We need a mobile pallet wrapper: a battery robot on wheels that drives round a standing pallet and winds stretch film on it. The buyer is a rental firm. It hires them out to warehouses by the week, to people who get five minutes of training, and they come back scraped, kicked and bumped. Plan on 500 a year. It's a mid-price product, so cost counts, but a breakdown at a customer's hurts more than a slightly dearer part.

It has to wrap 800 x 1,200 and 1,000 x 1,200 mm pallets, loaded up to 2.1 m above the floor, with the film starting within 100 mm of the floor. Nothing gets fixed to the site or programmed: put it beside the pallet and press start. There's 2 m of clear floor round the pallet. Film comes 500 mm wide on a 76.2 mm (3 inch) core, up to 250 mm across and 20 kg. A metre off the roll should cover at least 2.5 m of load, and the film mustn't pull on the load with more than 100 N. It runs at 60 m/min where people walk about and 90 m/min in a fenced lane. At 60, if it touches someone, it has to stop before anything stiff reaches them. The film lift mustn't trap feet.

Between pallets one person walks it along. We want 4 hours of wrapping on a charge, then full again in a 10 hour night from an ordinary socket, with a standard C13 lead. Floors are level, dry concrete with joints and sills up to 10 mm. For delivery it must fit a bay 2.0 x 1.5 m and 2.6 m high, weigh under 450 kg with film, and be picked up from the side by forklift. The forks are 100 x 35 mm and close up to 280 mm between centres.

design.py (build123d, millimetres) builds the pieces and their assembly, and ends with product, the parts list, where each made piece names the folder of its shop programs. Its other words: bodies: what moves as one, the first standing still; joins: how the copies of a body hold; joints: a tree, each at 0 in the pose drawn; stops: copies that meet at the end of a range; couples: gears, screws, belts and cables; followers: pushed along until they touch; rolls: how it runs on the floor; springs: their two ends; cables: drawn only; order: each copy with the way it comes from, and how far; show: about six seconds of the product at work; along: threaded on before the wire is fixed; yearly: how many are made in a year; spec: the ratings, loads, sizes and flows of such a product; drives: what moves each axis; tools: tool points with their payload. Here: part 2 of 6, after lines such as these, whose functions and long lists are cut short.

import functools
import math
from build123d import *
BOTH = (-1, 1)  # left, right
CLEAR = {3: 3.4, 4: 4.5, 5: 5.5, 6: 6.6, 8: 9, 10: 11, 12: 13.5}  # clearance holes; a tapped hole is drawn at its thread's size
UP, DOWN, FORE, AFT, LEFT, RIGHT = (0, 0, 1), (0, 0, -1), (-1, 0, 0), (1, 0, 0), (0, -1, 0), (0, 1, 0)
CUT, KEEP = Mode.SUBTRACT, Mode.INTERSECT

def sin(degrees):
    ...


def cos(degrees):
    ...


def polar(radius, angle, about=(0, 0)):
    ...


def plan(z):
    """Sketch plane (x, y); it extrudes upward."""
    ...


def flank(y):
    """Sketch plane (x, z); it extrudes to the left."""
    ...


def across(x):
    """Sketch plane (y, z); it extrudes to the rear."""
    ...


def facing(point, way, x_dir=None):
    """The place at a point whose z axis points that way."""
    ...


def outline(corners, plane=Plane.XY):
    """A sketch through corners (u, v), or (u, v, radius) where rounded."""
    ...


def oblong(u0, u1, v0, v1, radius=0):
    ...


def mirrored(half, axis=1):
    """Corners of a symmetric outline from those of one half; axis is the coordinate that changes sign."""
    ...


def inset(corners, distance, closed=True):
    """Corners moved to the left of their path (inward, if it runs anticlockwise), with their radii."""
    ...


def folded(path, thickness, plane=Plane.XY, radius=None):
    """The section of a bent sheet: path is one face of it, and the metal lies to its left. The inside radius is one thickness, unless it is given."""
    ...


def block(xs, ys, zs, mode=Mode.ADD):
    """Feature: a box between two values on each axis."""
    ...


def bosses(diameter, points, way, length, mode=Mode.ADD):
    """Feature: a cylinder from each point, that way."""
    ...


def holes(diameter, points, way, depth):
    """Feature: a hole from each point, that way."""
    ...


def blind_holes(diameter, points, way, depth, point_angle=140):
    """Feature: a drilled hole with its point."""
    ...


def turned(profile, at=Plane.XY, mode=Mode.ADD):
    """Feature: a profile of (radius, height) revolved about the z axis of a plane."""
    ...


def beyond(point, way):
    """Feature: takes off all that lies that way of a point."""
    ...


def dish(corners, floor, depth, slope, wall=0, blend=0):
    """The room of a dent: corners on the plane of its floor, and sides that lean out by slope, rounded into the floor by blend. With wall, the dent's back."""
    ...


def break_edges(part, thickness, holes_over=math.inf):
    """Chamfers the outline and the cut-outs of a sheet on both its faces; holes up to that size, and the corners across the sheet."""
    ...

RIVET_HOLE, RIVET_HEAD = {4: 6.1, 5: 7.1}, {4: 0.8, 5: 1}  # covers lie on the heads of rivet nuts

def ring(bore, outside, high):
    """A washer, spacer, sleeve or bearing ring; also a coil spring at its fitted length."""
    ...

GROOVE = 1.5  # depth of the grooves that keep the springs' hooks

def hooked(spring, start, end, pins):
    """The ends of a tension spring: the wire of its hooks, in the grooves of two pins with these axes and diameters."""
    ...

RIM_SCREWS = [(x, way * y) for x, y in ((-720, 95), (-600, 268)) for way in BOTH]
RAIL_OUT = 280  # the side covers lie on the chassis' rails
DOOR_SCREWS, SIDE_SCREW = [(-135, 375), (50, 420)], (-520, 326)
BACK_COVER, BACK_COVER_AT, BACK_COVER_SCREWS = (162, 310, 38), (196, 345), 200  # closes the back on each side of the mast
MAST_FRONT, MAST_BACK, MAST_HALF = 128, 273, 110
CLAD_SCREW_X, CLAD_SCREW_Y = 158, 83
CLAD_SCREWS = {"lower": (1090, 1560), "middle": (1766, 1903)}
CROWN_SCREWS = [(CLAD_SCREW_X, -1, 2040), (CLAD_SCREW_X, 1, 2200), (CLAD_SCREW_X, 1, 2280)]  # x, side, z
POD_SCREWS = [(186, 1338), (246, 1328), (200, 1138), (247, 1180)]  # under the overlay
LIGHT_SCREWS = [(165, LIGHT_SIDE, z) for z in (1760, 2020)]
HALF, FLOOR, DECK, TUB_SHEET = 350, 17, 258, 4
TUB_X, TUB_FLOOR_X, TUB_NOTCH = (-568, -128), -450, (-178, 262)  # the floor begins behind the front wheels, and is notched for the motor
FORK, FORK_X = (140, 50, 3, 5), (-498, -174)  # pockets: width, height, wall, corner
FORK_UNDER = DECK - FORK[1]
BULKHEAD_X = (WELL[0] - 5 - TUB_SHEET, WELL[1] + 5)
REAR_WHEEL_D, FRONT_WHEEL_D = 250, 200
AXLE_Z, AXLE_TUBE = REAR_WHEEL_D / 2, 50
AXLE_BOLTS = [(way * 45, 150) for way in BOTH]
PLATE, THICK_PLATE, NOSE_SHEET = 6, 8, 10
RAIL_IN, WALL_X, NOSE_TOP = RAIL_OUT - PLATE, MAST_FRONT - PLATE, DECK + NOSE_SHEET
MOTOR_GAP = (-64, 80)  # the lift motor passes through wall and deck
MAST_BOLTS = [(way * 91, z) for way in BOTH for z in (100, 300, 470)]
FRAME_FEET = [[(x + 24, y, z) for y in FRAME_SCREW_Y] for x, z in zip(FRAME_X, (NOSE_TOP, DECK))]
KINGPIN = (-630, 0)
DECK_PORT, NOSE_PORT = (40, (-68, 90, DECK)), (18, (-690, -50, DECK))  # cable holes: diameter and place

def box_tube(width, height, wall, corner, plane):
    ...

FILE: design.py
def make_deck(brushed=True):
    with BuildPart() as deck:
        front = FORK_X[1] + FORK[0] / 2
        extrude(outline([(front, -RAIL_IN), (WALL_X, -RAIL_IN), (WALL_X, MOTOR_GAP[0]), (40, MOTOR_GAP[0], 10), (40, MOTOR_GAP[1], 10), (WALL_X, MOTOR_GAP[1]), (WALL_X, RAIL_IN), (front, RAIL_IN)], plan(DECK)), amount=-PLATE)
        holes(6, FRAME_FEET[1], DOWN, PLATE)
        holes(DECK_PORT[0], [DECK_PORT[1]], DOWN, PLATE)  # for the traction leads
        if brushed:
            break_edges(deck.part, PLATE)
    return deck.part


def back_cover_screws(x):
    return [(x, side * BACK_COVER_AT[0], BACK_COVER_AT[1] + way * BACK_COVER_SCREWS / 2) for side in BOTH for way in BOTH]


def make_rear_wall(brushed=True):
    with BuildPart() as wall:
        extrude(outline([(-RAIL_OUT + 1, 60, 5), (RAIL_OUT - 1, 60, 5), (RAIL_OUT - 1, 503, 5), (MOTOR_GAP[1], 503, 5), (MOTOR_GAP[1], 168, 10), (MOTOR_GAP[0], 168, 10), (MOTOR_GAP[0], 503, 5), (-RAIL_OUT + 1, 503, 5)], across(WALL_X)), amount=PLATE)
        for side in BOTH:  # windows take weight off behind the axle
            extrude(outline(oblong(*sorted((side * 125, side * 245)), 90, 225, 15), across(WALL_X)), amount=PLATE, mode=CUT)
        holes(CLEAR[10], [(WALL_X, *p) for p in MAST_BOLTS], AFT, PLATE)
        holes(6, back_cover_screws(WALL_X), AFT, PLATE)
        if brushed:
            break_edges(wall.part, PLATE)
    return wall.part


def make_gusset():
    with BuildPart() as gusset:
        extrude(outline([(0, 0), (0, 235), (-15, 235), (-110, 15), (-110, 0)], flank(PLATE / 2)), amount=PLATE)
    return gusset.part


HOUSING_D, HOUSING_SPIGOT, HOUSING_FLANGE, HOUSING_HEIGHT, HOUSING_BOLTS = 68, 64, (104, 10), 78, 86  # kingpin housing
STEER_LOCK, LEVER_ANGLE, LEVER_HALF, LEVER_ARM = (-40, 60), 32, 16, 60  # locks from straight ahead, right then left; the spring's lever
STOP_RADIUS, STOP_POST, STOP_RUBBER = 72, 25, 33
STOP_POSTS = [polar(STOP_RADIUS, LEVER_ANGLE + lock + way * math.degrees(math.asin((LEVER_HALF + STOP_RUBBER / 2) / STOP_RADIUS)), KINGPIN) for lock, way in zip(STEER_LOCK, BOTH)]
SPRING_POST, SPRING_POST_D = (-505, -254), 20
HOUSING_HOLES = [polar(HOUSING_BOLTS / 2, 90 * k + 45) for k in range(4)]
# Mast and carriage hang behind the axle. Plates over the kingpin keep a fifth of the weight on the steered wheels and the centre of gravity between the forks
WEIGHT_POSTS, WEIGHT_Z, WEIGHT_SHEET, WEIGHT_PLATES = [(x, side * y) for x, y in ((-594, 158), (-514, 70)) for side in BOTH], 412, 20, 5


def make_nose_plate(brushed=True):
    with BuildPart() as nose:
        extrude(outline(mirrored([(-450, -RAIL_OUT + 1, 5), (-612, -RAIL_OUT + 1, 15), (-738, -100, 30)]), plan(DECK)), amount=NOSE_SHEET)
        holes(HOUSING_SPIGOT + 0.4, [(*KINGPIN, DECK)], UP, NOSE_SHEET)
        holes(8, [(KINGPIN[0] + x, y, DECK) for x, y in HOUSING_HOLES], UP, NOSE_SHEET)
        holes(6, [(*p[:2], DECK) for p in RIM_SCREWS + FRAME_FEET[0]], UP, NOSE_SHEET)
        holes(STOP_POST + 0.3, [(*p, DECK) for p in STOP_POSTS + WEIGHT_POSTS], UP, NOSE_SHEET)
        holes(SPRING_POST_D + 0.3, [(*SPRING_POST, DECK)], UP, NOSE_SHEET)
        holes(NOSE_PORT[0], [NOSE_PORT[1]], UP, NOSE_SHEET)  # for the tiller's lead
        if brushed:
            break_edges(nose.part, NOSE_SHEET)
    return nose.part


def make_counterweight(brushed=True):
    with BuildPart() as weight:
        extrude(outline(mirrored([(-500, -250, 10), (-550, -240, 20), (-632, -145, 20), (-662, -70, 20)])), amount=WEIGHT_SHEET)
        holes(CLEAR[10], [(*p, 0) for p in WEIGHT_POSTS], UP, WEIGHT_SHEET)
        holes(40, [(-492, side * 108, 0) for side in BOTH], UP, WEIGHT_SHEET)  # room for the charger's nuts
        if brushed:
            break_edges(weight.part, WEIGHT_SHEET)
    return weight.part


def make_weight_post():
    return tapped_bar(STOP_POST, WEIGHT_Z - DECK, 0, 10)


def make_cover_lug():
    with BuildPart() as lug:
        extrude(outline([(-20, 0), (20, 0), (20, SIDE_SCREW[1] - NOSE_TOP + 14, 8), (-20, SIDE_SCREW[1] - NOSE_TOP + 14, 8)], flank(0)), amount=PLATE)
        holes(6, [(0, 0, SIDE_SCREW[1] - NOSE_TOP)], LEFT, PLATE)
    return lug.part


LEVER_Z, LEVER_SHEET, LEVER_NOSE, STEER_SPRING_Z = DECK + HOUSING_HEIGHT + 3, 20, 98, 388
LEVER_CAM = (64, 2.6, 138)  # the lever's hub is an eccentric: its diameter, throw and angle
# A shock absorber takes the spring's 46 J over the last 14 degrees before the right-hand stop
ABSORBER_THREAD, ABSORBER_LENGTH, ABSORBER_STROKE, ABSORBER_BUTTON, ABSORBER_ROD = (25, 1.5), 111, 24, (22, 10), 8  # the stroke that is used, of 25
ABSORBER_ARM, ABSORBER_Z, ABSORBER_LUG = 97, LEVER_Z + 8, (40, 20, 76)  # its lug's width, thickness and place on its axis
LEVER_REST, ABSORBER_FACE = LEVER_ANGLE + STEER_LOCK[0], LEVER_HALF + ABSORBER_BUTTON[1] + 1  # on the stop, the lever lies flat on the button, 1 mm short of the stroke's end
ABSORBER = Plane((*polar(ABSORBER_ARM, LEVER_REST, KINGPIN), ABSORBER_Z), x_dir=UP, z_dir=(sin(LEVER_REST), -cos(LEVER_REST), 0))
STEER_SENSOR, SENSOR_LUG = (KINGPIN[0], -35.5, LEVER_Z + LEVER_SHEET / 2), (26, -62)  # its face; its lug's width and near side


def bar(diameter, length, edge=0.5):
    """The profile of a round bar with chamfered ends."""
    return [(0, 0), (diameter / 2 - edge, 0), (diameter / 2, edge), (diameter / 2, length - edge), (diameter / 2 - edge, length), (0, length)]


def make_stop_post():
    with BuildPart() as post:
        turned(bar(STOP_POST, LEVER_Z + LEVER_SHEET - DECK, 1))
    return post.part


def grooved_pin(diameter, length, groove):
    """A pin with a groove for a spring's hook at that height."""
    r = diameter / 2
    with BuildPart() as pin:
        turned([*bar(diameter, length)[:3], (r, groove - 3), (r - GROOVE, groove - 3), (r - GROOVE, groove + 3), (r, groove + 3), *bar(diameter, length)[3:]])
    return pin.part


def make_spring_post():
    return grooved_pin(SPRING_POST_D, STEER_SPRING_Z - DECK + 8, STEER_SPRING_Z - DECK)


def upright_lug(width, thickness, height, over, hole):
    """A lug that stands on the nose plate; it is drawn about its hole, which lies at that height, with x upward."""
    with BuildPart() as lug:
        extrude(outline([(NOSE_TOP - height, -width / 2), (over, -width / 2, width / 3), (over, width / 2, width / 3), (NOSE_TOP - height, width / 2)]), amount=thickness)
        holes(hole, [(0, 0, 0)], UP, thickness)
    return lug.part


def make_absorber_lug():
    return upright_lug(*ABSORBER_LUG[:2], ABSORBER_Z, 18.5, ABSORBER_THREAD[0])


def make_sensor_lug():
    return upright_lug(SENSOR_LUG[0], PLATE, STEER_SENSOR[2], 13, 12.3)


def make_absorber():  # its face lies on z = 0
    r, bore, deep = ABSORBER_THREAD[0] / 2, ABSORBER_ROD / 2 + 0.05, 2 * ABSORBER_STROKE + 2
    with BuildPart() as absorber:
        turned([(bore, 0), (r - 1, 0), (r, 1), (r, ABSORBER_LENGTH - 1), (r - 1, ABSORBER_LENGTH), (0, ABSORBER_LENGTH), (0, deep), (bore, deep)])
    return absorber.part


def make_absorber_rod():  # its button's face lies on z = 0
    (diameter, high), end = ABSORBER_BUTTON, ABSORBER_BUTTON[1] + 2 * ABSORBER_STROKE
    with BuildPart() as rod:
        turned([(0, 0), (diameter / 2, 0, 1), (diameter / 2, high), (ABSORBER_ROD / 2, high), (ABSORBER_ROD / 2, end), (0, end)])
    return rod.part


# ---------------------------------------------------------------- bumper
# Each end of the band is clamped to a flap on an upright pin. A push from ahead bows both legs out, one from the side sways the far leg out; the flap's tail then presses its switch.
BAND, BAND_IN, BAND_END, BAND_BOW, BAND_Z, BAND_RISE = (5, 100), 342, -545, -840, 78, 2.2  # thickness and height; its ends' inside; where the bow begins; it rises to the front
CLAMP_WIDTH, BUMPER_SHEET, CLAMP_SCREWS = 22, 3, (-39, -13, 13, 39)
BAND_AT = Plane(Location((BAND_END - CLAMP_WIDTH / 2, 0, BAND_Z), (0, BAND_RISE, 0)))
HINGE_HALF, HINGE_SHEET, BOSS_D, TILLER_PIN = 62, 5, 22, 12  # the flaps turn on the same boss, bushes and pin as the tiller
PIN_PLAY = 0.06  # comes off the pin, so that it runs free in its ISO 3547 bushes once it is plated
TAIL_Y, HINGE_Z = BAND_IN - HINGE_SHEET, FLOOR + TUB_SHEET + HINGE_HALF
FLAP_PIVOT, FLAP_SWING, HINGE_WEB = (-538, TAIL_Y - BOSS_D / 2), 6, TAIL_Y - 25
FLAP_SPRING_X, FLAP_SWITCH_X, FLAP_BUFFER_X, PLUNGER_OUT = -500, -478, -455, 8  # along the tail
BUMPER_SPRING, BUMPER_SPRING_ENDS = (1.5, 14, 7, 38), [[(FLAP_SPRING_X, way * y, HINGE_Z) for y in (TAIL_Y, HINGE_WEB - HINGE_SHEET)] for way in BOTH]  # wire, outside, coils, free length
SPRING_HOLE, KEEPER_SIZE, KEEPER_SCREWS = 15, (20, 50), (-17, 17)  # the spring goes in through the hinge's web, and a keeper is screwed over it
LEAD_GUARD = (TUB_X[0] + 6, 212, 150)  # its middle, inner end and lower edge
CLIP_BOLT, SADDLE_AT, SADDLE_SCREWS = (223, 173), (298, 161), (-8, 8)  # on the guard: a clip and a saddle hold the lead behind it
CLIP_REACH, LEAD_OFF = 13, 3  # from the clip's bolt to the lead, and from the guard's back


def make_bumper_band():
    bow, end = BAND_BOW - BAND_AT.origin.X, CLAMP_WIDTH / 2 - 3
    with BuildPart() as band:
        with BuildSketch(plan(-BAND[1] / 2)):
            for radius, mode in ((BAND_IN + BAND[0], Mode.ADD), (BAND_IN, CUT)):
                with Locations((bow + 200, 0)):
                    SlotCenterToCenter(400, 2 * radius, mode=mode)
        extrude(amount=BAND[1])
        beyond((end, 0, 0), AFT)
        holes(CLEAR[5], [(0, -HALF, z) for z in CLAMP_SCREWS], RIGHT, 2 * HALF)
    return band.part


def make_clamp_strip():
    with BuildPart() as strip:
        with BuildSketch():
            RectangleRounded(CLAMP_WIDTH - 4, BAND[1], 2)
        extrude(amount=BUMPER_SHEET)
        holes(CLEAR[5], [(0, z, 0) for z in CLAMP_SCREWS], UP, BUMPER_SHEET)
    return strip.part


def make_bumper_flap():
    with BuildPart() as flap:
        extrude(outline(oblong(BAND_END - CLAMP_WIDTH + 1, FLAP_BUFFER_X + 13, BAND_Z - 48, BAND_Z + 50, 3), flank(0)), amount=HINGE_SHEET)
        holes(CLEAR[5], [BAND_AT.from_local_coords((0, 0, z)) for z in CLAMP_SCREWS], LEFT, HINGE_SHEET)
        holes(6, [(FLAP_SPRING_X, 0, HINGE_Z)], LEFT, HINGE_SHEET)
    return flap.part


def make_bumper_hinge():
    """A channel that carries the flap's pin, spring, switch and buffer; it is drawn for the right side, and turned over for the left."""
    x, y = FLAP_PIVOT
    back, edge = HINGE_WEB - HINGE_SHEET, BAND_IN - 1
    with BuildPart() as bracket:
        extrude(folded(mirrored([(edge, HINGE_HALF), (back, HINGE_HALF)]), HINGE_SHEET, across(x - 14)), amount=BULKHEAD_X[0] - x + 14)
        holes(TILLER_PIN + 0.3, [(x, y, -HINGE_HALF)], UP, 2 * HINGE_HALF)
        for diameter, along in ((SPRING_HOLE, FLAP_SPRING_X), (12, FLAP_SWITCH_X), (CLEAR[6], FLAP_BUFFER_X)):
            holes(diameter, [(along, back, 0)], RIGHT, HINGE_SHEET)
        holes(6, [(FLAP_SPRING_X, back, z) for z in KEEPER_SCREWS], RIGHT, HINGE_SHEET)
    return bracket.part


def make_spring_keeper():
    with BuildPart() as keeper:
        with BuildSketch():
            RectangleRounded(*KEEPER_SIZE[::-1], 4)
        extrude(amount=BUMPER_SHEET)
        holes(CLEAR[6], [(z, 0, 0) for z in KEEPER_SCREWS], UP, BUMPER_SHEET)
    return keeper.part


def make_lead_guard():  # the switch's lead runs up behind it
    _, inner, low = LEAD_GUARD
    with BuildPart() as guard:
        extrude(outline([(inner, FORK_UNDER), (inner, low + 12, 4), (HALF - 84, low + 12, 10), (HALF - 72, low, 4), (HALF - TUB_SHEET, low), (HALF - TUB_SHEET, FORK_UNDER)], across(-BUMPER_SHEET / 2)), amount=BUMPER_SHEET)
        holes(CLEAR[6], [(-BUMPER_SHEET / 2, *CLIP_BOLT)], AFT, BUMPER_SHEET)
        holes(CLEAR[4], [(-BUMPER_SHEET / 2, SADDLE_AT[0] + y, SADDLE_AT[1]) for y in SADDLE_SCREWS], AFT, BUMPER_SHEET)
    return guard.part


def make_lead_clip():  # its foot lies on z = 0
    with BuildPart() as clip:
        block((-7, CLIP_REACH), (-6, 6), (0, 2))
        bosses(2 * LEAD_OFF, [(CLIP_REACH, -6, LEAD_OFF)], RIGHT, 12)
        holes(4, [(CLIP_REACH, -6, LEAD_OFF)], RIGHT, 12)
        holes(CLEAR[6], [(0, 0, 0)], UP, 2)
    return clip.part


def make_lead_saddle():
    with BuildPart() as saddle:
        extrude(outline(oblong(-5, 5, -13, 13, 3)), amount=8)
        holes(4, [(-5, 0, LEAD_OFF)], AFT, 10)
        block((-5, 5), (-2, 2), (0, LEAD_OFF), CUT)
        holes(4, [(0, y, 0) for y in SADDLE_SCREWS], UP, 8)
    return saddle.part


def other_hand(shape):
    with BuildPart() as mirror_image:
        add(mirror(shape, Plane.XZ, mode=Mode.PRIVATE))
    return mirror_image.part


def tapped_bar(diameter, length, below, above=None):
    """A round bar on z = 0 with a tapped hole in each end."""
    with BuildPart() as rod:
        turned(bar(diameter, length))
        for thread, z, way in ((below, 0, UP), (below if above is None else above, length, DOWN)):
            if thread:
                tapped(thread, (0, 0, z), way)
    return rod.part


TAP_DRILL = {5: 4.2, 6: 5, 8: 6.8, 10: 8.5}


def tapped(thread, point, way):
    """Feature: a blind thread, 2.5 diameters deep, and the drilled hole that runs on under it."""
    holes(thread, [point], way, 2.5 * thread)
    blind_holes(TAP_DRILL[thread], [point], way, 2.5 * thread + 4)


# ---------------------------------------------------------------- traction
HUB_IN, HUB_OUT, HALF_SHAFT, WHEEL_KEY = 285, 345, 25, (8, 7, 40)  # key to DIN 6885
TRACTION_MOTOR, AXLE_FOOT = (-105, 108), 16  # its place ahead of the axle and its diameter; the axle's feet
AXLE_SHIMS = 2  # on each side, chosen to suit the welded rails
AXLE_HALF = RAIL_IN - AXLE_SHIMS


def make_transaxle():
    ahead, motor = TRACTION_MOTOR
    with BuildPart() as axle:
        bosses(AXLE_TUBE, [(0, -RAIL_OUT, 0)], RIGHT, 2 * RAIL_OUT)
        extrude(outline([(ahead - 56, -56, 50), (70, -72, 66), (70, 72, 66), (ahead - 56, 56, 50)], flank(-85)), amount=65)  # gear case
        for diameter, y0, y1 in ((motor, -85, 110), (84, 110, 160), (50, 160, 180)):  # motor, brake, encoder
            bosses(diameter, [(ahead, y0, 0)], RIGHT, y1 - y0)
        block((ahead + 10, ahead + 50), (70, 110), (30, 62))  # terminal box
        bosses(10, [(ahead, 148, 0)], AFT, 70)  # the brake's release lever
        for side in BOTH:
            extrude(outline([(-60, 40, 10), (-60, 5), (-25, -34, 10), (25, -34, 10), (60, 5), (60, 40, 10)], flank(side * AXLE_HALF)), amount=side * AXLE_FOOT)
            holes(10, [(x, side * AXLE_HALF, z - AXLE_Z) for x, z in AXLE_BOLTS], (0, -side, 0), AXLE_FOOT)
            holes(30.1, [(0, side * RAIL_OUT, 0)], (0, -side, 0), 80)
    return axle.part


def make_half_shaft():  # it lies along z from the wheel's inner face
    length = HUB_OUT - HUB_IN - 0.5
    with BuildPart() as shaft:
        turned([(0, -85), (15, -85), (15, 0), (HALF_SHAFT / 2, 0), (HALF_SHAFT / 2, length), (0, length)])
        holes(8, [(0, 0, length)], DOWN, 22)
        with BuildSketch(Plane((HALF_SHAFT / 2 - 4, 0, 28), x_dir=UP, z_dir=AFT)):
            SlotOverall(WHEEL_KEY[2], WHEEL_KEY[0])
        extrude(amount=5, mode=CUT)
    return shaft.part


def make_rear_wheel():
    r, length = REAR_WHEEL_D / 2, HUB_OUT - HUB_IN
    with BuildPart() as wheel:
        turned([(HALF_SHAFT / 2, 0), (28, 0, 2), (30, 20, 4), (84, 20, 4), (88, 2, 2), (r, 2, 12), (r, length - 2, 12), (90, length - 2, 2), (86, length - 18, 4), (30, length - 18, 4), (27, length, 3), (HALF_SHAFT / 2, length)])
        block((0, HALF_SHAFT / 2 + 3.3), (-WHEEL_KEY[0] / 2, WHEEL_KEY[0] / 2), (0, length), CUT)
    return wheel.part


# ---------------------------------------------------------------- steering; its frame stands on the floor under the kingpin and turns with it
STEER = Plane(Location((*KINGPIN, 0), (0, 0, STEER_LOCK[0])))
BRACKET_HALF, BRACKET_SHEET, BRACKET_TOP, BRACKET_FRONT = HINGE_HALF, HINGE_SHEET, 204, -170
TRAIL, FRONT_AXLE, FRONT_HUB = 25, 20, 58
TILLER_PIVOT, TILLER_FOLD = (-205, 116), 60
KINGPIN_D, KINGPIN_SEAT, KINGPIN_FLATS, KINGPIN_FOOT, KINGPIN_BEARING = 32, 25, 18, 188, (25, 52, 15)
SPRING_PIN = 12
TILLER_HOOK, TILLER_ANCHOR, TILLER_SPRING_Y = polar(50, 62, TILLER_PIVOT), (-10, 158), 30
STOP_TAB = (BRACKET_FRONT + PLATE, 177)  # its rear lower edge ends the tiller's fold
SPRING_RELIEF = (38, 165)  # diameter and height of the arch in the stop tab, through which the tiller's spring swings
TILLER_BUFFER = (20, 15, 6, 6)
BUFFER_Z = 188
FEELER_ROOT, FEELER_AT = Vector(-140, 73), Vector(-338, 700)  # so far out that the flank passes a pallet's corners with 90 mm to spare
ARM = Plane(FEELER_ROOT, x_dir=FEELER_AT - FEELER_ROOT, z_dir=UP)  # the feeler arm runs along its x
ARM_BOLTS = (22, 55, 88)


def cheek_outline(top):
    x, z = TILLER_PIVOT
    with BuildSketch(flank(0)) as cheek:
        add(outline([(BRACKET_FRONT, top), (BRACKET_FRONT, 154, 20), (x - 19, z + 13, 18), (x - 19, z - 19, 18), (-60, z - 19, 20), (-10, 70, 20), (60, 70, 20), (60, top)]))
        for point, diameter in ((TILLER_PIVOT, TILLER_PIN + 0.3), ((TRAIL, FRONT_WHEEL_D / 2), FRONT_AXLE + 0.2)):
            with Locations(point):
                Circle(diameter / 2, mode=CUT)
    return cheek.sketch


def make_steering_bracket():
    """The top and the left cheek; the right one is welded on, as a U this deep doesn't go under the brake's punch."""
    with BuildPart() as bracket:
        extrude(folded([(BRACKET_HALF, BRACKET_TOP), (-BRACKET_HALF, BRACKET_TOP), (-BRACKET_HALF, 60)], BRACKET_SHEET, across(-240)), amount=310)
        extrude(cheek_outline(BRACKET_TOP), amount=BRACKET_HALF, both=True, mode=KEEP)
        holes(KINGPIN_D + 0.3, [(0, 0, BRACKET_TOP)], DOWN, BRACKET_SHEET)
    return bracket.part


def make_steering_cheek():
    with BuildPart() as cheek:
        extrude(Pos(0, BRACKET_HALF, 0) * cheek_outline(BRACKET_TOP - BRACKET_SHEET), amount=BRACKET_SHEET, dir=LEFT)
        holes(SPRING_PIN + 0.2, [(TILLER_ANCHOR[0], BRACKET_HALF, TILLER_ANCHOR[1])], LEFT, BRACKET_SHEET)
    return cheek.part


def make_steering_plate():
    wing = [(*tuple(ARM.from_local_coords(p))[:2], 10) for p in ((8, -28), (112, -28), (112, 28))]
    with BuildPart() as plate:
        extrude(outline([(BRACKET_FRONT - 2, -BRACKET_HALF + 6, 4), (-35, -BRACKET_HALF + 6, 10), (32, -26, 15), (32, 26, 15), (-35, BRACKET_HALF - 6, 10), *wing, (BRACKET_FRONT - 2, 100, 20)], plan(BRACKET_TOP)), amount=THICK_PLATE)
        holes(KINGPIN_D + 0.3, [(0, 0, BRACKET_TOP)], UP, THICK_PLATE)
        holes(8, [ARM.from_local_coords((s, 0, BRACKET_TOP)) for s in ARM_BOLTS], UP, THICK_PLATE)
    return plate.part


def make_stop_tab():
    half, top = BRACKET_HALF - BRACKET_SHEET, BRACKET_TOP - BRACKET_SHEET
    with BuildPart() as tab:
        extrude(outline(mirrored([(half, STOP_TAB[1]), (half, top - 6), (half - 6, top)], 0), across(BRACKET_FRONT)), amount=PLATE)
        holes(SPRING_RELIEF[0], [(BRACKET_FRONT, way * TILLER_SPRING_Y, SPRING_RELIEF[1]) for way in BOTH], AFT, PLATE)
        holes(6, [(BRACKET_FRONT, 0, BUFFER_Z)], AFT, PLATE)
    return tab.part


def make_front_axle():
    return tapped_bar(FRONT_AXLE, 2 * (BRACKET_HALF + FRONT_HUB + 1.5), 10)


def make_front_wheel():
    r = FRONT_WHEEL_D / 2
    with BuildPart() as wheel:
        turned([(FRONT_AXLE / 2 + 0.05, 0), (24, 0, 1), (26, 12, 2), (76, 12, 2), (79, 4, 1.5), (r, 4, 9), (r, FRONT_HUB - 4, 9), (79, FRONT_HUB - 4, 1.5), (76, FRONT_HUB - 14, 2), (49, FRONT_HUB - 14, 2),
                (46, FRONT_HUB - 3, 2), (38, FRONT_HUB - 3, 1), (36, FRONT_HUB - 9, 1), (26, FRONT_HUB - 9, 1), (24, FRONT_HUB, 1), (FRONT_AXLE / 2 + 0.05, FRONT_HUB)])
    return wheel.part


KINGPIN_TOP = LEVER_Z + LEVER_SHEET - 0.5


def make_kingpin(flats=True):
    r, seat = KINGPIN_D / 2, KINGPIN_SEAT / 2
    with BuildPart() as pin:
        turned([(0, KINGPIN_FOOT), (r - 1, KINGPIN_FOOT), (r, KINGPIN_FOOT + 1), (r, DECK - 0.5), (r - 0.5, DECK), (seat, DECK), (seat, KINGPIN_TOP - 1), (seat - 1, KINGPIN_TOP), (0, KINGPIN_TOP)])
        tapped(10, (0, 0, KINGPIN_TOP), DOWN)
        for way in BOTH if flats else []:
            block((-r, r), (way * KINGPIN_FLATS / 2, way * r), (LEVER_Z - 1, KINGPIN_TOP), CUT)
    return pin.part


def make_kingpin_housing(drilled=True):  # seats for two 6205 bearings; the lower one carries, and the upper seat is the deeper, so that the bolt strains neither
    seat, width, flange = KINGPIN_BEARING[1] / 2 - 0.01, KINGPIN_BEARING[2], NOSE_SHEET + HOUSING_FLANGE[1]
    with BuildPart() as housing:
        turned([(seat + 0.5, 0), (HOUSING_SPIGOT / 2 - 1, 0), (HOUSING_SPIGOT / 2, 1), (HOUSING_SPIGOT / 2, NOSE_SHEET), (HOUSING_FLANGE[0] / 2, NOSE_SHEET), (HOUSING_FLANGE[0] / 2, flange), (HOUSING_D / 2, flange),
                (HOUSING_D / 2, HOUSING_HEIGHT - 1), (HOUSING_D / 2 - 1, HOUSING_HEIGHT), (seat + 0.5, HOUSING_HEIGHT), (seat, HOUSING_HEIGHT - 0.5), (seat, HOUSING_HEIGHT - width - 0.5), (seat - 3, HOUSING_HEIGHT - width - 0.5), (seat - 3, width), (seat, width), (seat, 0.5)])
        if drilled:
            holes(CLEAR[8], [(*p, flange) for p in HOUSING_HOLES], DOWN, HOUSING_FLANGE[1])
    return housing.part


def make_kingpin_spacer():
    return ring(26, 32, HOUSING_HEIGHT - 2 * KINGPIN_BEARING[2])


LEVER_PIN = 16


def make_steering_lever():
    """From lock to lock its hub draws 4 mm nearer to the sensor that tells the main board how the robot is steered."""
    diameter, throw, angle = LEVER_CAM
    with BuildPart() as lever:
        with BuildSketch() as blank:
            with Locations(polar(throw, angle)):
                Circle(diameter / 2)
            with Locations((LEVER_NOSE / 2, 0)):
                SlotCenterToCenter(LEVER_NOSE, 2 * LEVER_HALF)
            fillet(blank.vertices().filter_by_position(Axis.X, LEVER_HALF, diameter / 2).filter_by(lambda corner: abs(abs(corner.Y) - LEVER_HALF) < 0.01), 12)
        extrude(amount=LEVER_SHEET)
        with BuildSketch():
            Circle(KINGPIN_SEAT / 2 + 0.15)
            Rectangle(30, KINGPIN_FLATS + 0.25, mode=KEEP)
        extrude(amount=LEVER_SHEET, mode=CUT)
        holes(LEVER_PIN + 0.2, [(LEVER_ARM, 0, 0)], UP, LEVER_SHEET)
    return lever.part


def make_lever_pin():
    return grooved_pin(LEVER_PIN, STEER_SPRING_Z - LEVER_Z + 8, STEER_SPRING_Z - LEVER_Z)


HOOK_AT = 33  # from the foot of the tiller spring's pin to its groove


def make_spring_pin():
    return grooved_pin(SPRING_PIN, HOOK_AT + 10, HOOK_AT)


LEVER_AT = STEER.location * Location((0, 0, 0), (0, 0, LEVER_ANGLE))
STEER_SPRING = (5, 42, 26, 204)  # wire, outside, coils, free length; it steers with 31 N m straight ahead, and with 21 at a pallet's corner
STEER_SPRING_ENDS = hooked(STEER_SPRING, (*SPRING_POST, STEER_SPRING_Z), (LEVER_AT * Location((LEVER_ARM, 0, STEER_SPRING_Z))).position, (SPRING_POST_D, LEVER_PIN))
TILLER_SPRING = (4, 30, 26, 160)
TILLER_SPRING_ENDS = [STEER.from_local_coords(p) for p in hooked(TILLER_SPRING, *[(x, TILLER_SPRING_Y, z) for x, z in (TILLER_ANCHOR, TILLER_HOOK)], (SPRING_PIN, SPRING_PIN))]

# ---------------------------------------------------------------- tiller; its pieces are drawn in the steering's frame
TILLER_TUBE, TILLER_LEAN, TILLER_RADIUS, TILLER_SWEEP, TILLER_RUNS, TILLER_TAIL = (35, 2), 15, 600, 64, (94, 196), 20  # straights before and after the bow
BOSS_LENGTH = 2 * (BRACKET_HALF - BRACKET_SHEET) - 3
TILLER_END, TILLER_BOW = [polar(run, 90 + TILLER_LEAN, TILLER_PIVOT) for run in (-TILLER_TAIL, TILLER_RUNS[0])]
TILLER_CENTRE = polar(TILLER_RADIUS, TILLER_LEAN, TILLER_BOW)
TILLER_NECK = polar(TILLER_RADIUS, 180 + TILLER_LEAN - TILLER_SWEEP, TILLER_CENTRE)
GRIP = Plane((TILLER_NECK[0], 0, TILLER_NECK[1]), x_dir=(sin(TILLER_SWEEP - TILLER_LEAN), 0, cos(TILLER_SWEEP - TILLER_LEAN)), z_dir=(-cos(TILLER_SWEEP - TILLER_LEAN), 0, sin(TILLER_SWEEP - TILLER_LEAN)))  # x runs along the top straight
HANDLE_TUBE, HANDLE_LEGS, HANDLE_REACH, HANDLE_BEND, HANDLE_ROOT = (22, 1.5), (28, 178), 128, 55, 12.5
TILLER_LEAD, LEAD_HOLE = polar(55, 90 + TILLER_LEAN, TILLER_PIVOT), 12  # its lead leaves on the left
HEAD_X, HEAD_HALF, HEAD_HIGH, HEAD_WALL, HEAD_DRAFT = (104, 252), (27, 42), 27, 3, 4
HEAD_COLLAR, HEAD_STEP = (23, 17, 48), (113, 168, 18, 6)  # round each handle: radius at its root and its end, and reach; on top: its ends, half width and height
HEAD_SCREWS = [(x, way * 29) for x in (154, 204) for way in BOTH]
HEAD_CHAMFER = (14, 9)  # under its end: length and height
DRIVE_BUTTONS, BELLY_BUTTON = [(225, way * 16) for way in BOTH], 22  # the first are held to run, and lie on the face away from the operator's body
BELLY_PAD, PAD_X, PAD_SEAT = (62, 44, 12), 208, HEAD_HIGH - 4  # with the tiller pulled down, the head's top faces the operator's body, and this pad leads


def tube_along(path, tube):
    """Feature: a round tube (outside, wall) along a path."""
    with BuildSketch(Plane(path @ 0, z_dir=path % 0)) as section:
        Circle(tube[0] / 2)
        Circle(tube[0] / 2 - tube[1], mode=CUT)
    sweep(section.sketch, path)


def make_tiller():
    with BuildPart() as tiller:
        with BuildLine(Plane.XZ) as path:
            Line(TILLER_END, TILLER_BOW)
            CenterArc(TILLER_CENTRE, TILLER_RADIUS, 180 + TILLER_LEAN, -TILLER_SWEEP)
            Line(TILLER_NECK, polar(TILLER_RUNS[1], 90 + TILLER_LEAN - TILLER_SWEEP, TILLER_NECK))
        tube_along(path.wire(), TILLER_TUBE)
        holes(BOSS_D + 0.2, [(TILLER_PIVOT[0], -20, TILLER_PIVOT[1])], RIGHT, 40)
        holes(HANDLE_TUBE[0] + 0.2, [GRIP.from_local_coords((x, -20, 0)) for x in HANDLE_LEGS], RIGHT, 40)
        holes(LEAD_HOLE, [(TILLER_LEAD[0], -20, TILLER_LEAD[1])], RIGHT, 20)
    return tiller.part


def make_tiller_grommet():  # as it lies in the round wall of a tube on the z axis
    r, wall = TILLER_TUBE[0] / 2, TILLER_TUBE[1]
    with BuildPart() as rubber:
        for diameter, r0, r1 in ((LEAD_HOLE + 1.4, r - wall - 2, r - wall), (LEAD_HOLE, r - wall, r), (LEAD_HOLE + 4, r, r + 2)):
            with BuildPart():
                turned(oblong(r0, r1, -LEAD_HOLE, LEAD_HOLE))
                bosses(diameter, [(0, 0, 0)], LEFT, 2 * r, KEEP)
        holes(8, [(0, 0, 0)], LEFT, 2 * r)
    return rubber.part


def make_tube_plug():
    r, rib = TILLER_TUBE[0] / 2, TILLER_TUBE[0] / 2 - TILLER_TUBE[1] + 0.4
    with BuildPart() as plug:
        turned([(0, 2), (r, 2, 1), (r, 0), (rib, 0), (rib, -6), (rib - 1.2, -8), (r - 5, -8), (r - 5, 0), (0, 0)])
    return plug.part


def make_handle():
    with BuildPart() as handle:
        with BuildLine() as path:
            FilletPolyline((HANDLE_LEGS[0], HANDLE_ROOT), (HANDLE_LEGS[0], HANDLE_REACH), (HANDLE_LEGS[1], HANDLE_REACH), (HANDLE_LEGS[1], HANDLE_ROOT), radius=HANDLE_BEND)
        tube_along(path.wire(), HANDLE_TUBE)
    return handle.part


def make_tiller_boss():
    r = BOSS_D / 2
    with BuildPart() as boss:
        turned([(7.5, 0), (r - 0.5, 0), (r, 0.5), (r, BOSS_LENGTH - 0.5), (r - 0.5, BOSS_LENGTH), (7.5, BOSS_LENGTH), (7, BOSS_LENGTH - 0.5), (7, BOSS_LENGTH - 14), (6.5, BOSS_LENGTH - 14), (6.5, 14), (7, 14), (7, 0.5)])
    return boss.part


def make_tiller_lug():
    """Its nose rests on the buffer, and its tail meets the stop tab when the tiller is pulled down."""
    x, z = TILLER_PIVOT
    tail = math.degrees(math.atan2(STOP_TAB[1] - z, STOP_TAB[0] - x)) - TILLER_FOLD
    seam = [polar(TILLER_TUBE[0] / 2, TILLER_LEAN, polar(s, 90 + TILLER_LEAN, TILLER_PIVOT)) for s in (78, -18)]
    nose = BRACKET_FRONT - TILLER_BUFFER[1]
    with BuildPart() as lug:
        extrude(outline([*seam, (x + 84, z - 18, 3), (*polar(86, tail, TILLER_PIVOT), 3), (*polar(42, tail, TILLER_PIVOT), 6), (TILLER_HOOK[0] + 14, TILLER_HOOK[1] + 6, 10), (nose, TILLER_HOOK[1] + 15, 3), (nose, BUFFER_Z + 9, 3)], flank(PLATE / 2)), amount=PLATE)
        holes(SPRING_PIN + 0.2, [(TILLER_HOOK[0], PLATE / 2, TILLER_HOOK[1])], LEFT, PLATE)
    return lug.part


def make_lug_pin():
    return grooved_pin(SPRING_PIN, TILLER_SPRING_Y + PLATE / 2 + 7, TILLER_SPRING_Y + PLATE / 2)


def make_tiller_pin(play=PIN_PLAY):
    return tapped_bar(TILLER_PIN - play, 2 * BRACKET_HALF, 6)

@functools.cache
def head_body(upper, wall=0):
    """Half of the tiller's head, on its parting face."""
    line = mirrored([(HEAD_X[0], -HEAD_HALF[0], 8), (HEAD_X[0] + 40, -HEAD_HALF[1], 30), (HEAD_X[1], -HEAD_HALF[1], 18)])
    root, end, reach = (size - wall for size in HEAD_COLLAR)
    with BuildPart() as body:
        extrude(outline(inset(line, wall)), amount=HEAD_HIGH - wall, taper=HEAD_DRAFT)
        fillet(body.faces().sort_by(Axis.Z)[-1].edges(), 5 - wall)
        for side in BOTH:
            turned([(0, reach - 14), (root, reach - 14), (end, reach + 1), (0, reach + 1)], Plane((HANDLE_LEGS[1], 0, 0), x_dir=UP, z_dir=(0, side, 0)))
            beyond((0, side * reach, 0), (0, side * cos(HEAD_DRAFT), sin(HEAD_DRAFT)))
        beyond((0, 0, 0), DOWN)
        if upper:
            extrude(outline(inset(oblong(*HEAD_STEP[:2], -HEAD_STEP[2], HEAD_STEP[2], 8), wall), plan(HEAD_HIGH - wall)), amount=HEAD_STEP[3], taper=15)
            add(dish(oblong(PAD_X - BELLY_PAD[0] / 2 - 0.5, PAD_X + BELLY_PAD[0] / 2 + 0.5, -BELLY_PAD[1] / 2 - 0.5, BELLY_PAD[1] / 2 + 0.5, 10.5), plan(PAD_SEAT), HEAD_HIGH - PAD_SEAT + 0.5, HEAD_DRAFT, wall), mode=CUT)
        else:
            slant = Vector(HEAD_CHAMFER[1], 0, HEAD_CHAMFER[0]).normalized()
            beyond(Vector(HEAD_X[1] - HEAD_CHAMFER[0], 0, HEAD_HIGH) - slant * wall, slant)
    return body.part


def screw_well(point):
    with BuildPart() as well:
        turned([(0, 3), (3.8, 3), (4.2, HEAD_HIGH), (0, HEAD_HIGH)], Plane((*point, 0)))
    return well.part


def head_half(upper):
    with BuildPart() as half:
        add(head_body(upper))
        add(head_body(upper, HEAD_WALL), mode=CUT)
        roof = HEAD_HIGH - HEAD_WALL
        for point in HEAD_SCREWS:
            turned([(1.4, 0), (4, 0), (4.3, roof), (1.2, roof)] if upper else [(2, 0), (6, 0), (6.4, roof), (2, roof)], Plane((*point, 0)))
            if not upper:
                add(screw_well(point), mode=CUT)
        holes(TILLER_TUBE[0] + 0.1, [(HEAD_X[0] - 1, 0, 0)], AFT, 8)
        holes(HANDLE_TUBE[0] + 0.1, [(HANDLE_LEGS[1], -50, 0)], RIGHT, 100)
        holes(BELLY_BUTTON + 0.3, [(HEAD_X[1] + 1, 0, 0)], FORE, 8)
        holes(16.2, [(PAD_X, 0, PAD_SEAT)] if upper else [(*p, HEAD_HIGH) for p in DRIVE_BUTTONS], DOWN, HEAD_WALL)
    return half.part


def make_upper_head():
    return head_half(True)


def make_lower_head():
    return head_half(False)


def make_belly_pad():  # on an M16 stem; its seat lies on z = 0
    with BuildPart() as pad:
        with BuildSketch():
            RectangleRounded(*BELLY_PAD[:2], 10)
        extrude(amount=BELLY_PAD[2])
        fillet(pad.faces().sort_by(Axis.Z)[-1].edges(), 4)
        bosses(16, [(0, 0, 0)], DOWN, 15)
    return pad.part


# ---------------------------------------------------------------- feeler; drawn along the arm
ARM_TUBE, ARM_SLOPE, ARM_KNEE, ARM_SLEEVE_HOLE = (40, 40, 2, 4), 50, 430, 12.5
ARM_LOW, ARM_HIGH = BRACKET_TOP - ARM_TUBE[1] / 2, 280
ARM_RISE = (ARM_HIGH - ARM_LOW) / sin(ARM_SLOPE)
ARM_SHOULDER = ARM_KNEE + ARM_RISE * cos(ARM_SLOPE)
FEELER_REACH = round((FEELER_AT - FEELER_ROOT).length)
ARM_END = FEELER_REACH + 24
FEELER_D, FEELER_WIDTH, FEELER_Z, FEELER_HUB, FEELER_SPINDLE = 290, 86, 178, (129, 213), (20, 422)  # the hub's ends; the spindle's diameter and top


def arm_tube(length, start, end):
    """A length of the arm's tube along x, with its mitres."""
    with BuildPart() as tube:
        extrude(box_tube(*ARM_TUBE, across(-20)), amount=length + 40)
        beyond((0, 0, 0), (-cos(start), 0, -sin(start)))
        beyond((length, 0, 0), (cos(end), 0, sin(end)))
    return tube.part


def make_arm_root():
    with BuildPart() as root:
        add(arm_tube(ARM_KNEE, 0, ARM_SLOPE / 2))
        holes(CLEAR[8], [(s, 0, -ARM_TUBE[1] / 2) for s in ARM_BOLTS], UP, ARM_TUBE[2])
        holes(ARM_SLEEVE_HOLE, [(s, 0, ARM_TUBE[1] / 2) for s in ARM_BOLTS], DOWN, ARM_TUBE[2])  # sleeves keep the bolts from crushing it
    return root.part


def make_arm_crank():
    return arm_tube(ARM_RISE, -ARM_SLOPE / 2, -ARM_SLOPE / 2)


def make_arm_tip():
    with BuildPart() as tip:
        add(arm_tube(ARM_END - ARM_SHOULDER, ARM_SLOPE / 2, 0))
        holes(FEELER_SPINDLE[0] + 0.2, [(FEELER_REACH - ARM_SHOULDER, 0, -ARM_TUBE[1] / 2)], UP, ARM_TUBE[1])
    return tip.part


def make_arm_end():
    with BuildPart() as end:
        with BuildSketch():
            RectangleRounded(*ARM_TUBE[:2], ARM_TUBE[3])
        extrude(amount=PLATE)
        holes(6, [(0, 0, 0)], UP, PLATE)
    return end.part


def make_feeler_spindle():
    return tapped_bar(FEELER_SPINDLE[0], FEELER_SPINDLE[1] - FEELER_HUB[0] + 0.5, 8, 0)


def make_feeler_tyre():
    r, half, lugs = FEELER_D / 2, FEELER_WIDTH / 2, 36
    with BuildPart() as tyre:
        turned([(76, -30), (96, -half, 14), (r - 2, -half, 24), (r + 1, 0, 200), (r - 2, half, 24), (96, half, 14), (76, 30)])
        for z in (-18, 0, 18):  # the tread's grooves
            turned(oblong(r - 7, r + 2, z - 1.5, z + 1.5), mode=CUT)
        for k, (z0, z1) in enumerate(((-half, -18), (-18, 0), (0, 18), (18, half))):
            with BuildSketch(plan(z0)):
                with PolarLocations(r - 1, lugs, start_angle=k * 180 / lugs):
                    Rectangle(10 if k in (1, 2) else 16, 5)
            extrude(amount=z1 - z0, mode=CUT)
    return tyre.part


def make_feeler_rim():
    low, high = (z - FEELER_Z for z in FEELER_HUB)
    with BuildPart() as rim:
        turned([(FEELER_SPINDLE[0] / 2 + 0.05, low), (18, low), (18, -2), (70, -2, 6), (73, -31), (81, -36), (82, -33.9), (76, -30), (76, 30), (82, 33.9), (81, 36), (73, 31), (70, 2, 6), (18, 2), (18, high), (FEELER_SPINDLE[0] / 2 + 0.05, high)])
    return rim.part


def make_collar(bore=20, outside=32, width=14, screw=6):  # DIN 705
    with BuildPart() as collar:
        turned(oblong(bore / 2 + 0.02, outside / 2, 0, width))
        holes(screw, [(0, 0, width / 2)], AFT, outside / 2 + 1)
    return collar.part


# ---------------------------------------------------------------- mast
MAST_SHEET, MAST_Z, MAST_SLOT = 3, (20, 2300), 60  # its heel meets the floor if the robot rocks back by 4 degrees; the trolley passes between the lips at its back
MAST_IN, MAST_INSIDE = MAST_FRONT + MAST_SHEET, MAST_HALF - MAST_SHEET
CHANNEL_X, CHANNEL_WEB, CHANNEL_FOOT = (220, MAST_BACK - MAST_SHEET), 92, 95
MAST_FLOOR, FLOOR_SCREWS, THICK_BEND = 74, [(x, 42) for x in (160, 250)], 12  # the last is the inside radius in thick plate
CHAIN_GUARD_SHEET, CHAIN_GUARD_SCREWS = 2, [(201, way * 11, MAST_FLOOR) for way in BOTH]
LIFT_BUFFER, BUFFER_X = (30, 20, 8, 10), 252
CHAIN_PITCH, CHAIN_LINKS, CHAIN_ROLLER, CHAIN_PLATE, CHAIN_WIDTHS, SPROCKET_TEETH = 12.7, 330, 8.51, 11.8, (7.75, 11.3), 15  # ISO 606 08B-1; widths inside and over its inner plates
CHAIN_AT = Plane((175, 0, 228), x_dir=UP, z_dir=FORE)  # the drive sprocket; the chain runs along x
CHAIN_RUN, PITCH_RADIUS = (CHAIN_LINKS - SPROCKET_TEETH) / 2 * CHAIN_PITCH, CHAIN_PITCH / 2 / sin(180 / SPROCKET_TEETH)
CHAIN_X, DRIVE_Z, IDLER_Z = CHAIN_AT.origin.X, CHAIN_AT.origin.Z, CHAIN_AT.origin.Z + CHAIN_RUN
LIFT_MOTOR_AT = (86, 36)
LIFT_SCREWS = [(a * 28, DRIVE_Z + b * 28) for a in BOTH for b in BOTH]
TENSION_SCREWS, TENSION_X, TENSION_TOP = [(0, 2150), (0, 2190)], 158, 2280
LIMIT_Y, LIMIT_Z, LIMIT_FACE = -42.5, (415, 2267), 142
MAST_PORTS = {"loom": (-82, 560), "carriage": (84, 560), "top": (-80, 2200)}  # cable holes in its front
POD_PORT, LIGHT_PORT, PORT_D, SMALL_PORT_D = (190, 1112), (156, 1690), 30, 18
CLAD_HEIGHTS = [z for heights in CLAD_SCREWS.values() for z in heights]
TOP_LUG, TOP_SCREWS = (136, 216, 22), [(x, side * 95) for side in BOTH for x in (147, 205)]  # the top comes off, and the trolley lifts out
ANCHOR_Z, ACCESS_D = IDLER_Z - 66 * CHAIN_PITCH, 44  # where the chain holds the trolley; a key reaches its screws through the right wall
CARRIER, CARRIER_X, CARRIER_Z, CARRIER_SCREWS = (26, 22, 40), 204, (1180, 1335), (10, 30)  # energy chain: width, height, length of its end brackets; where its links meet the fixed and the moving one
CARRIER_LINKS = (67, 18)  # the energy chain's links and their pitch
REEL_AT, REEL = (202, 59, 2250), (76, 30)  # the fall arrester: its middle, diameter and width


def make_mast(brushed=True):
    half = [(MAST_BACK, MAST_SLOT), (MAST_BACK, MAST_HALF), (MAST_FRONT, MAST_HALF)]
    left = [(CLAD_SCREW_X, z) for z in CLAD_HEIGHTS] + [(x, z) for x, side, z in CROWN_SCREWS if side < 0]
    right = [(x, z) for x, side, z in CROWN_SCREWS if side > 0] + [(x, z) for x, _, z in LIGHT_SCREWS]
    with BuildPart() as mast:
        extrude(folded(mirrored(half), MAST_SHEET, plan(MAST_Z[0])), amount=MAST_Z[1] - MAST_Z[0])
        for diameter, points in ((CLEAR[10], MAST_BOLTS), (40.3, [(0, DRIVE_Z)]), (CLEAR[6], LIFT_SCREWS), (12.3, [(LIMIT_Y, z) for z in LIMIT_Z]), (PORT_D, MAST_PORTS.values()),
                                 (RIVET_HOLE[5], [(CLAD_SCREW_Y, z) for z in CLAD_HEIGHTS])):
            holes(diameter, [(MAST_FRONT, *p) for p in points], AFT, MAST_SHEET)
        with BuildSketch(across(MAST_FRONT)), Locations(*TENSION_SCREWS):
            SlotCenterToCenter(16, CLEAR[8], rotation=90)
        extrude(amount=MAST_SHEET, mode=CUT)
        for diameter, points in ((RIVET_HOLE[5], left), (4, POD_SCREWS), (PORT_D, [POD_PORT]), (CLEAR[6], FLOOR_SCREWS)):
            holes(diameter, [(x, -MAST_HALF, z) for x, z in points], RIGHT, MAST_SHEET)
        for diameter, points in ((RIVET_HOLE[5], right), (SMALL_PORT_D, [LIGHT_PORT]), (CLEAR[6], FLOOR_SCREWS), (ACCESS_D, [(CHAIN_X, ANCHOR_Z)]),
                                 (CLEAR[4], [(CARRIER_X, CARRIER_Z[0] + up) for up in CARRIER_SCREWS])):
            holes(diameter, [(x, MAST_HALF, z) for x, z in points], LEFT, MAST_SHEET)
        if brushed:
            break_edges(mast.part, MAST_SHEET)
    return mast.part


def make_foot_strip(brushed=True):
    heights = [z for y, z in MAST_BOLTS if y > 0]
    with BuildPart() as strip:
        extrude(outline(oblong(-13, 13, heights[0] - 16, heights[-1] + 16, 3), across(MAST_IN)), amount=NOSE_SHEET)
        holes(10, [(MAST_IN, 0, z) for z in heights], AFT, NOSE_SHEET)
        if brushed:
            break_edges(strip.part, NOSE_SHEET)
    return strip.part


def make_channel(brushed=True):
    half = (CHANNEL_X[1] - CHANNEL_X[0]) / 2
    with BuildPart() as channel:
        extrude(folded(mirrored([(half, MAST_SLOT + 3), (half, CHANNEL_WEB)], 0), MAST_SHEET, plan(CHANNEL_FOOT)), amount=MAST_Z[1] - CHANNEL_FOOT)
        if brushed:
            break_edges(channel.part, MAST_SHEET)
    return channel.part


def make_mast_top():
    with BuildPart() as top:
        extrude(outline(oblong(MAST_FRONT + 1, MAST_BACK - 1, 1 - MAST_HALF, MAST_HALF - 1, 5), plan(MAST_Z[1])), amount=THICK_PLATE)
        holes(8, [(BUFFER_X, 0, MAST_Z[1])], UP, THICK_PLATE)
        holes(CLEAR[8], [(*p, MAST_Z[1]) for p in ((TENSION_X, 0), REEL_AT[:2], *TOP_SCREWS)], UP, THICK_PLATE)
    return top.part


def make_top_lug():
    front, back, width = TOP_LUG
    with BuildPart() as lug:
        extrude(outline(oblong(front, back, MAST_INSIDE - width, MAST_INSIDE, 2)), amount=THICK_PLATE / 2, both=True)
        holes(8, [(*p, -THICK_PLATE / 2) for p in TOP_SCREWS[2:]], UP, THICK_PLATE)
    return lug.part


def make_fall_arrester():  # an inertia reel: its webbing follows the trolley, and locks if that falls
    (diameter, width), neck = REEL, MAST_Z[1] - REEL_AT[2]
    with BuildPart() as reel:
        bosses(diameter, [(-width / 2, 0, 0)], AFT, width)
        fillet(reel.edges().filter_by(GeomType.CIRCLE), 3)
        block((-12, 12), (-8, 8), (-diameter / 2 - 6, neck))
        holes(8, [(0, 0, neck)], DOWN, 16)
    return reel.part


def make_webbing_eye():
    with BuildPart() as eye:
        extrude(outline([(-12, -12, 10), (12, -12, 10), (14, 36, 4), (-14, 36, 4)]), amount=3)
        extrude(outline(oblong(-10.5, 10.5, 25, 29, 1.5)), amount=3, mode=CUT)
        holes(CLEAR[8], [(0, 0, 0)], UP, 3)
    return eye.part


def make_carrier_end():  # its floor lies on z = 0, and the links hang from y = 0
    width, height, length = CARRIER
    with BuildPart() as end:
        block((-width / 2, width / 2), (0, length), (0, height))
        block((2 - width / 2, width / 2 - 2), (0, length), (6, height), CUT)
        holes(4, [(0, up, 0) for up in CARRIER_SCREWS], UP, 6)
    return end.part


def make_access_plug():  # the wall's inside lies on z = 0
    r = ACCESS_D / 2
    with BuildPart() as cap:
        turned([(r - 2, -2), (r - 0.5, -2), (r + 0.8, 0), (r, 0), (r, MAST_SHEET), (r + 3, MAST_SHEET), (r + 3, MAST_SHEET + 1.5, 1), (0, MAST_SHEET + 1.5), (0, MAST_SHEET - 0.5), (r - 2, MAST_SHEET - 0.5)])
    return cap.part


def make_mast_floor():
    with BuildPart() as floor:
        extrude(folded(mirrored([(MAST_INSIDE, MAST_Z[0] + 4), (MAST_INSIDE, MAST_FLOOR)], 0), THICK_PLATE, across(144), THICK_BEND), amount=122)
        holes(8, [(BUFFER_X, 0, MAST_FLOOR)], DOWN, THICK_PLATE)
        holes(5, CHAIN_GUARD_SCREWS, DOWN, THICK_PLATE)
        holes(6, [(x, -MAST_HALF, z) for x, z in FLOOR_SCREWS], RIGHT, 2 * MAST_HALF)
    return floor.part


CHAIN_GUARD_HALF, CHAIN_GUARD_TOP = 44, DRIVE_Z + 42


def make_chain_baffle():  # closes the guard between the chain and the mast's front
    half = CHAIN_GUARD_HALF - CHAIN_GUARD_SHEET - 1.5
    with BuildPart() as baffle:
        extrude(outline(oblong(MAST_IN, CHAIN_X - 13, -half, half, 1), plan(CHAIN_GUARD_TOP)), amount=-MAST_SHEET)
    return baffle.part


def make_chain_guard():  # keeps fingers from the drive sprocket; its lid lies between the chain's runs
    front, back, top = MAST_IN + 6, CHAIN_X + 11, CHAIN_GUARD_TOP
    with BuildPart() as guard:
        extrude(folded(mirrored([(front, -CHAIN_GUARD_HALF), (back + CHAIN_GUARD_SHEET, -CHAIN_GUARD_HALF)]), CHAIN_GUARD_SHEET, plan(MAST_FLOOR + 6)), amount=top - MAST_FLOOR - 12)
        extrude(folded([(CHAIN_X - 11, top - CHAIN_GUARD_SHEET), (back, top - CHAIN_GUARD_SHEET), (back, MAST_FLOOR), (back + 24, MAST_FLOOR)], CHAIN_GUARD_SHEET, flank(20)), amount=40)
        holes(CLEAR[5], CHAIN_GUARD_SCREWS, UP, CHAIN_GUARD_SHEET)
    return guard.part


def make_lift_motor():
    with BuildPart() as motor:
        extrude(outline(oblong(-52, 66, DRIVE_Z - 50, DRIVE_Z + 62, 16), across(MAST_FRONT - 72)), amount=72)  # worm case
        bosses(40, [(MAST_FRONT, 0, DRIVE_Z)], AFT, 6)
        for diameter, z0, z1 in ((80, DRIVE_Z + 62, 460), (56, 460, 480)):  # motor, encoder
            bosses(diameter, [(*LIFT_MOTOR_AT, z0)], UP, z1 - z0)
        holes(6, [(MAST_FRONT, *p) for p in LIFT_SCREWS], FORE, 14)
        holes(20.1, [(MAST_FRONT + 6, 0, DRIVE_Z)], FORE, 60)
    return motor.part


def keyway(key, radius, depth, z):
    """Feature: the seat of a parallel key in a shaft on the z axis, on its +x side."""
    with BuildSketch(Plane((radius - depth, 0, z), x_dir=UP, z_dir=AFT)) as seat:
        SlotOverall(key[2], key[0])
    extrude(seat.sketch, amount=depth, mode=CUT)


def key_place(radius, depth, z):
    return facing((radius - depth, 0, z), AFT, UP)


LARGE_KEY, SMALL_KEY = (6, 6, 20), (5, 5, 20)  # DIN 6885, for 20 and 14 mm
DRIVE_AT, IDLER_AT = CHAIN_AT.location * Rotation(0, 0, 90), CHAIN_AT.location * Location((CHAIN_RUN, 0, 0), (0, 0, 90 - 180 / SPROCKET_TEETH))


def make_lift_shaft():
    with BuildPart() as shaft:
        turned([(r, z - 4) for r, z in bar(20, 100)])
        keyway(LARGE_KEY, 10, 3.5, 10)
    return shaft.part


def sprocket_teeth():
    """Feature: a toothed plate for the chain, a gap on +x."""
    seat = 0.505 * CHAIN_ROLLER
    Cylinder(33.1, 7.2)
    with BuildSketch(plan(-4)) as gaps:
        with PolarLocations(PITCH_RADIUS, SPROCKET_TEETH):
            Circle(seat)
            Polygon((-0.4 * seat, -0.91 * seat), (3, -6.2), (3, 6.2), (-0.4 * seat, 0.91 * seat), align=None)
    extrude(gaps.sketch, amount=8, mode=CUT)


def make_drive_sprocket():
    with BuildPart() as sprocket:
        sprocket_teeth()
        bosses(45, [(0, 0, 0)], UP, 24.4)
        holes(20, [(0, 0, -4)], UP, 30)
        block((0, 12.8), (-3, 3), (-4, 26), CUT)
        holes(6, [(0, 0, 16)], RIGHT, 25)
    return sprocket.part


IDLER_RACE = (16, 23, 18)  # the idler sprocket's inner ring


def make_idler_sprocket():
    with BuildPart() as sprocket:
        sprocket_teeth()
        Cylinder(20, 12)
        Cylinder(IDLER_RACE[1] / 2 + 0.3, 14, mode=CUT)
    return sprocket.part


def chain_pin(k):
    """Where the chain's k-th pin lies: up the right run, over the idler, down the left run."""
    lap, step = divmod(k, CHAIN_LINKS // 2)
    turn = (step - CHAIN_RUN / CHAIN_PITCH) * 360 / SPROCKET_TEETH
    x, y = (step * CHAIN_PITCH, PITCH_RADIUS) if turn < 0 else polar(PITCH_RADIUS, 90 - turn, (CHAIN_RUN, 0))
    return (CHAIN_RUN - x, -y) if lap else (x, y)


def make_chain():  # its plates drawn as two bands
    with BuildPart() as chain:
        for side in BOTH:
            with BuildSketch(plan(side * CHAIN_WIDTHS[0] / 2)), Locations((CHAIN_RUN / 2, 0)):
                SlotCenterToCenter(CHAIN_RUN, 2 * PITCH_RADIUS + CHAIN_PLATE)
                SlotCenterToCenter(CHAIN_RUN, 2 * PITCH_RADIUS - CHAIN_PLATE, mode=CUT)
            extrude(amount=side * (CHAIN_WIDTHS[1] - CHAIN_WIDTHS[0]) / 2)
        with Locations(*[chain_pin(k) for k in range(CHAIN_LINKS)]):
            Cylinder(CHAIN_ROLLER / 2, CHAIN_WIDTHS[0])
    return chain.part
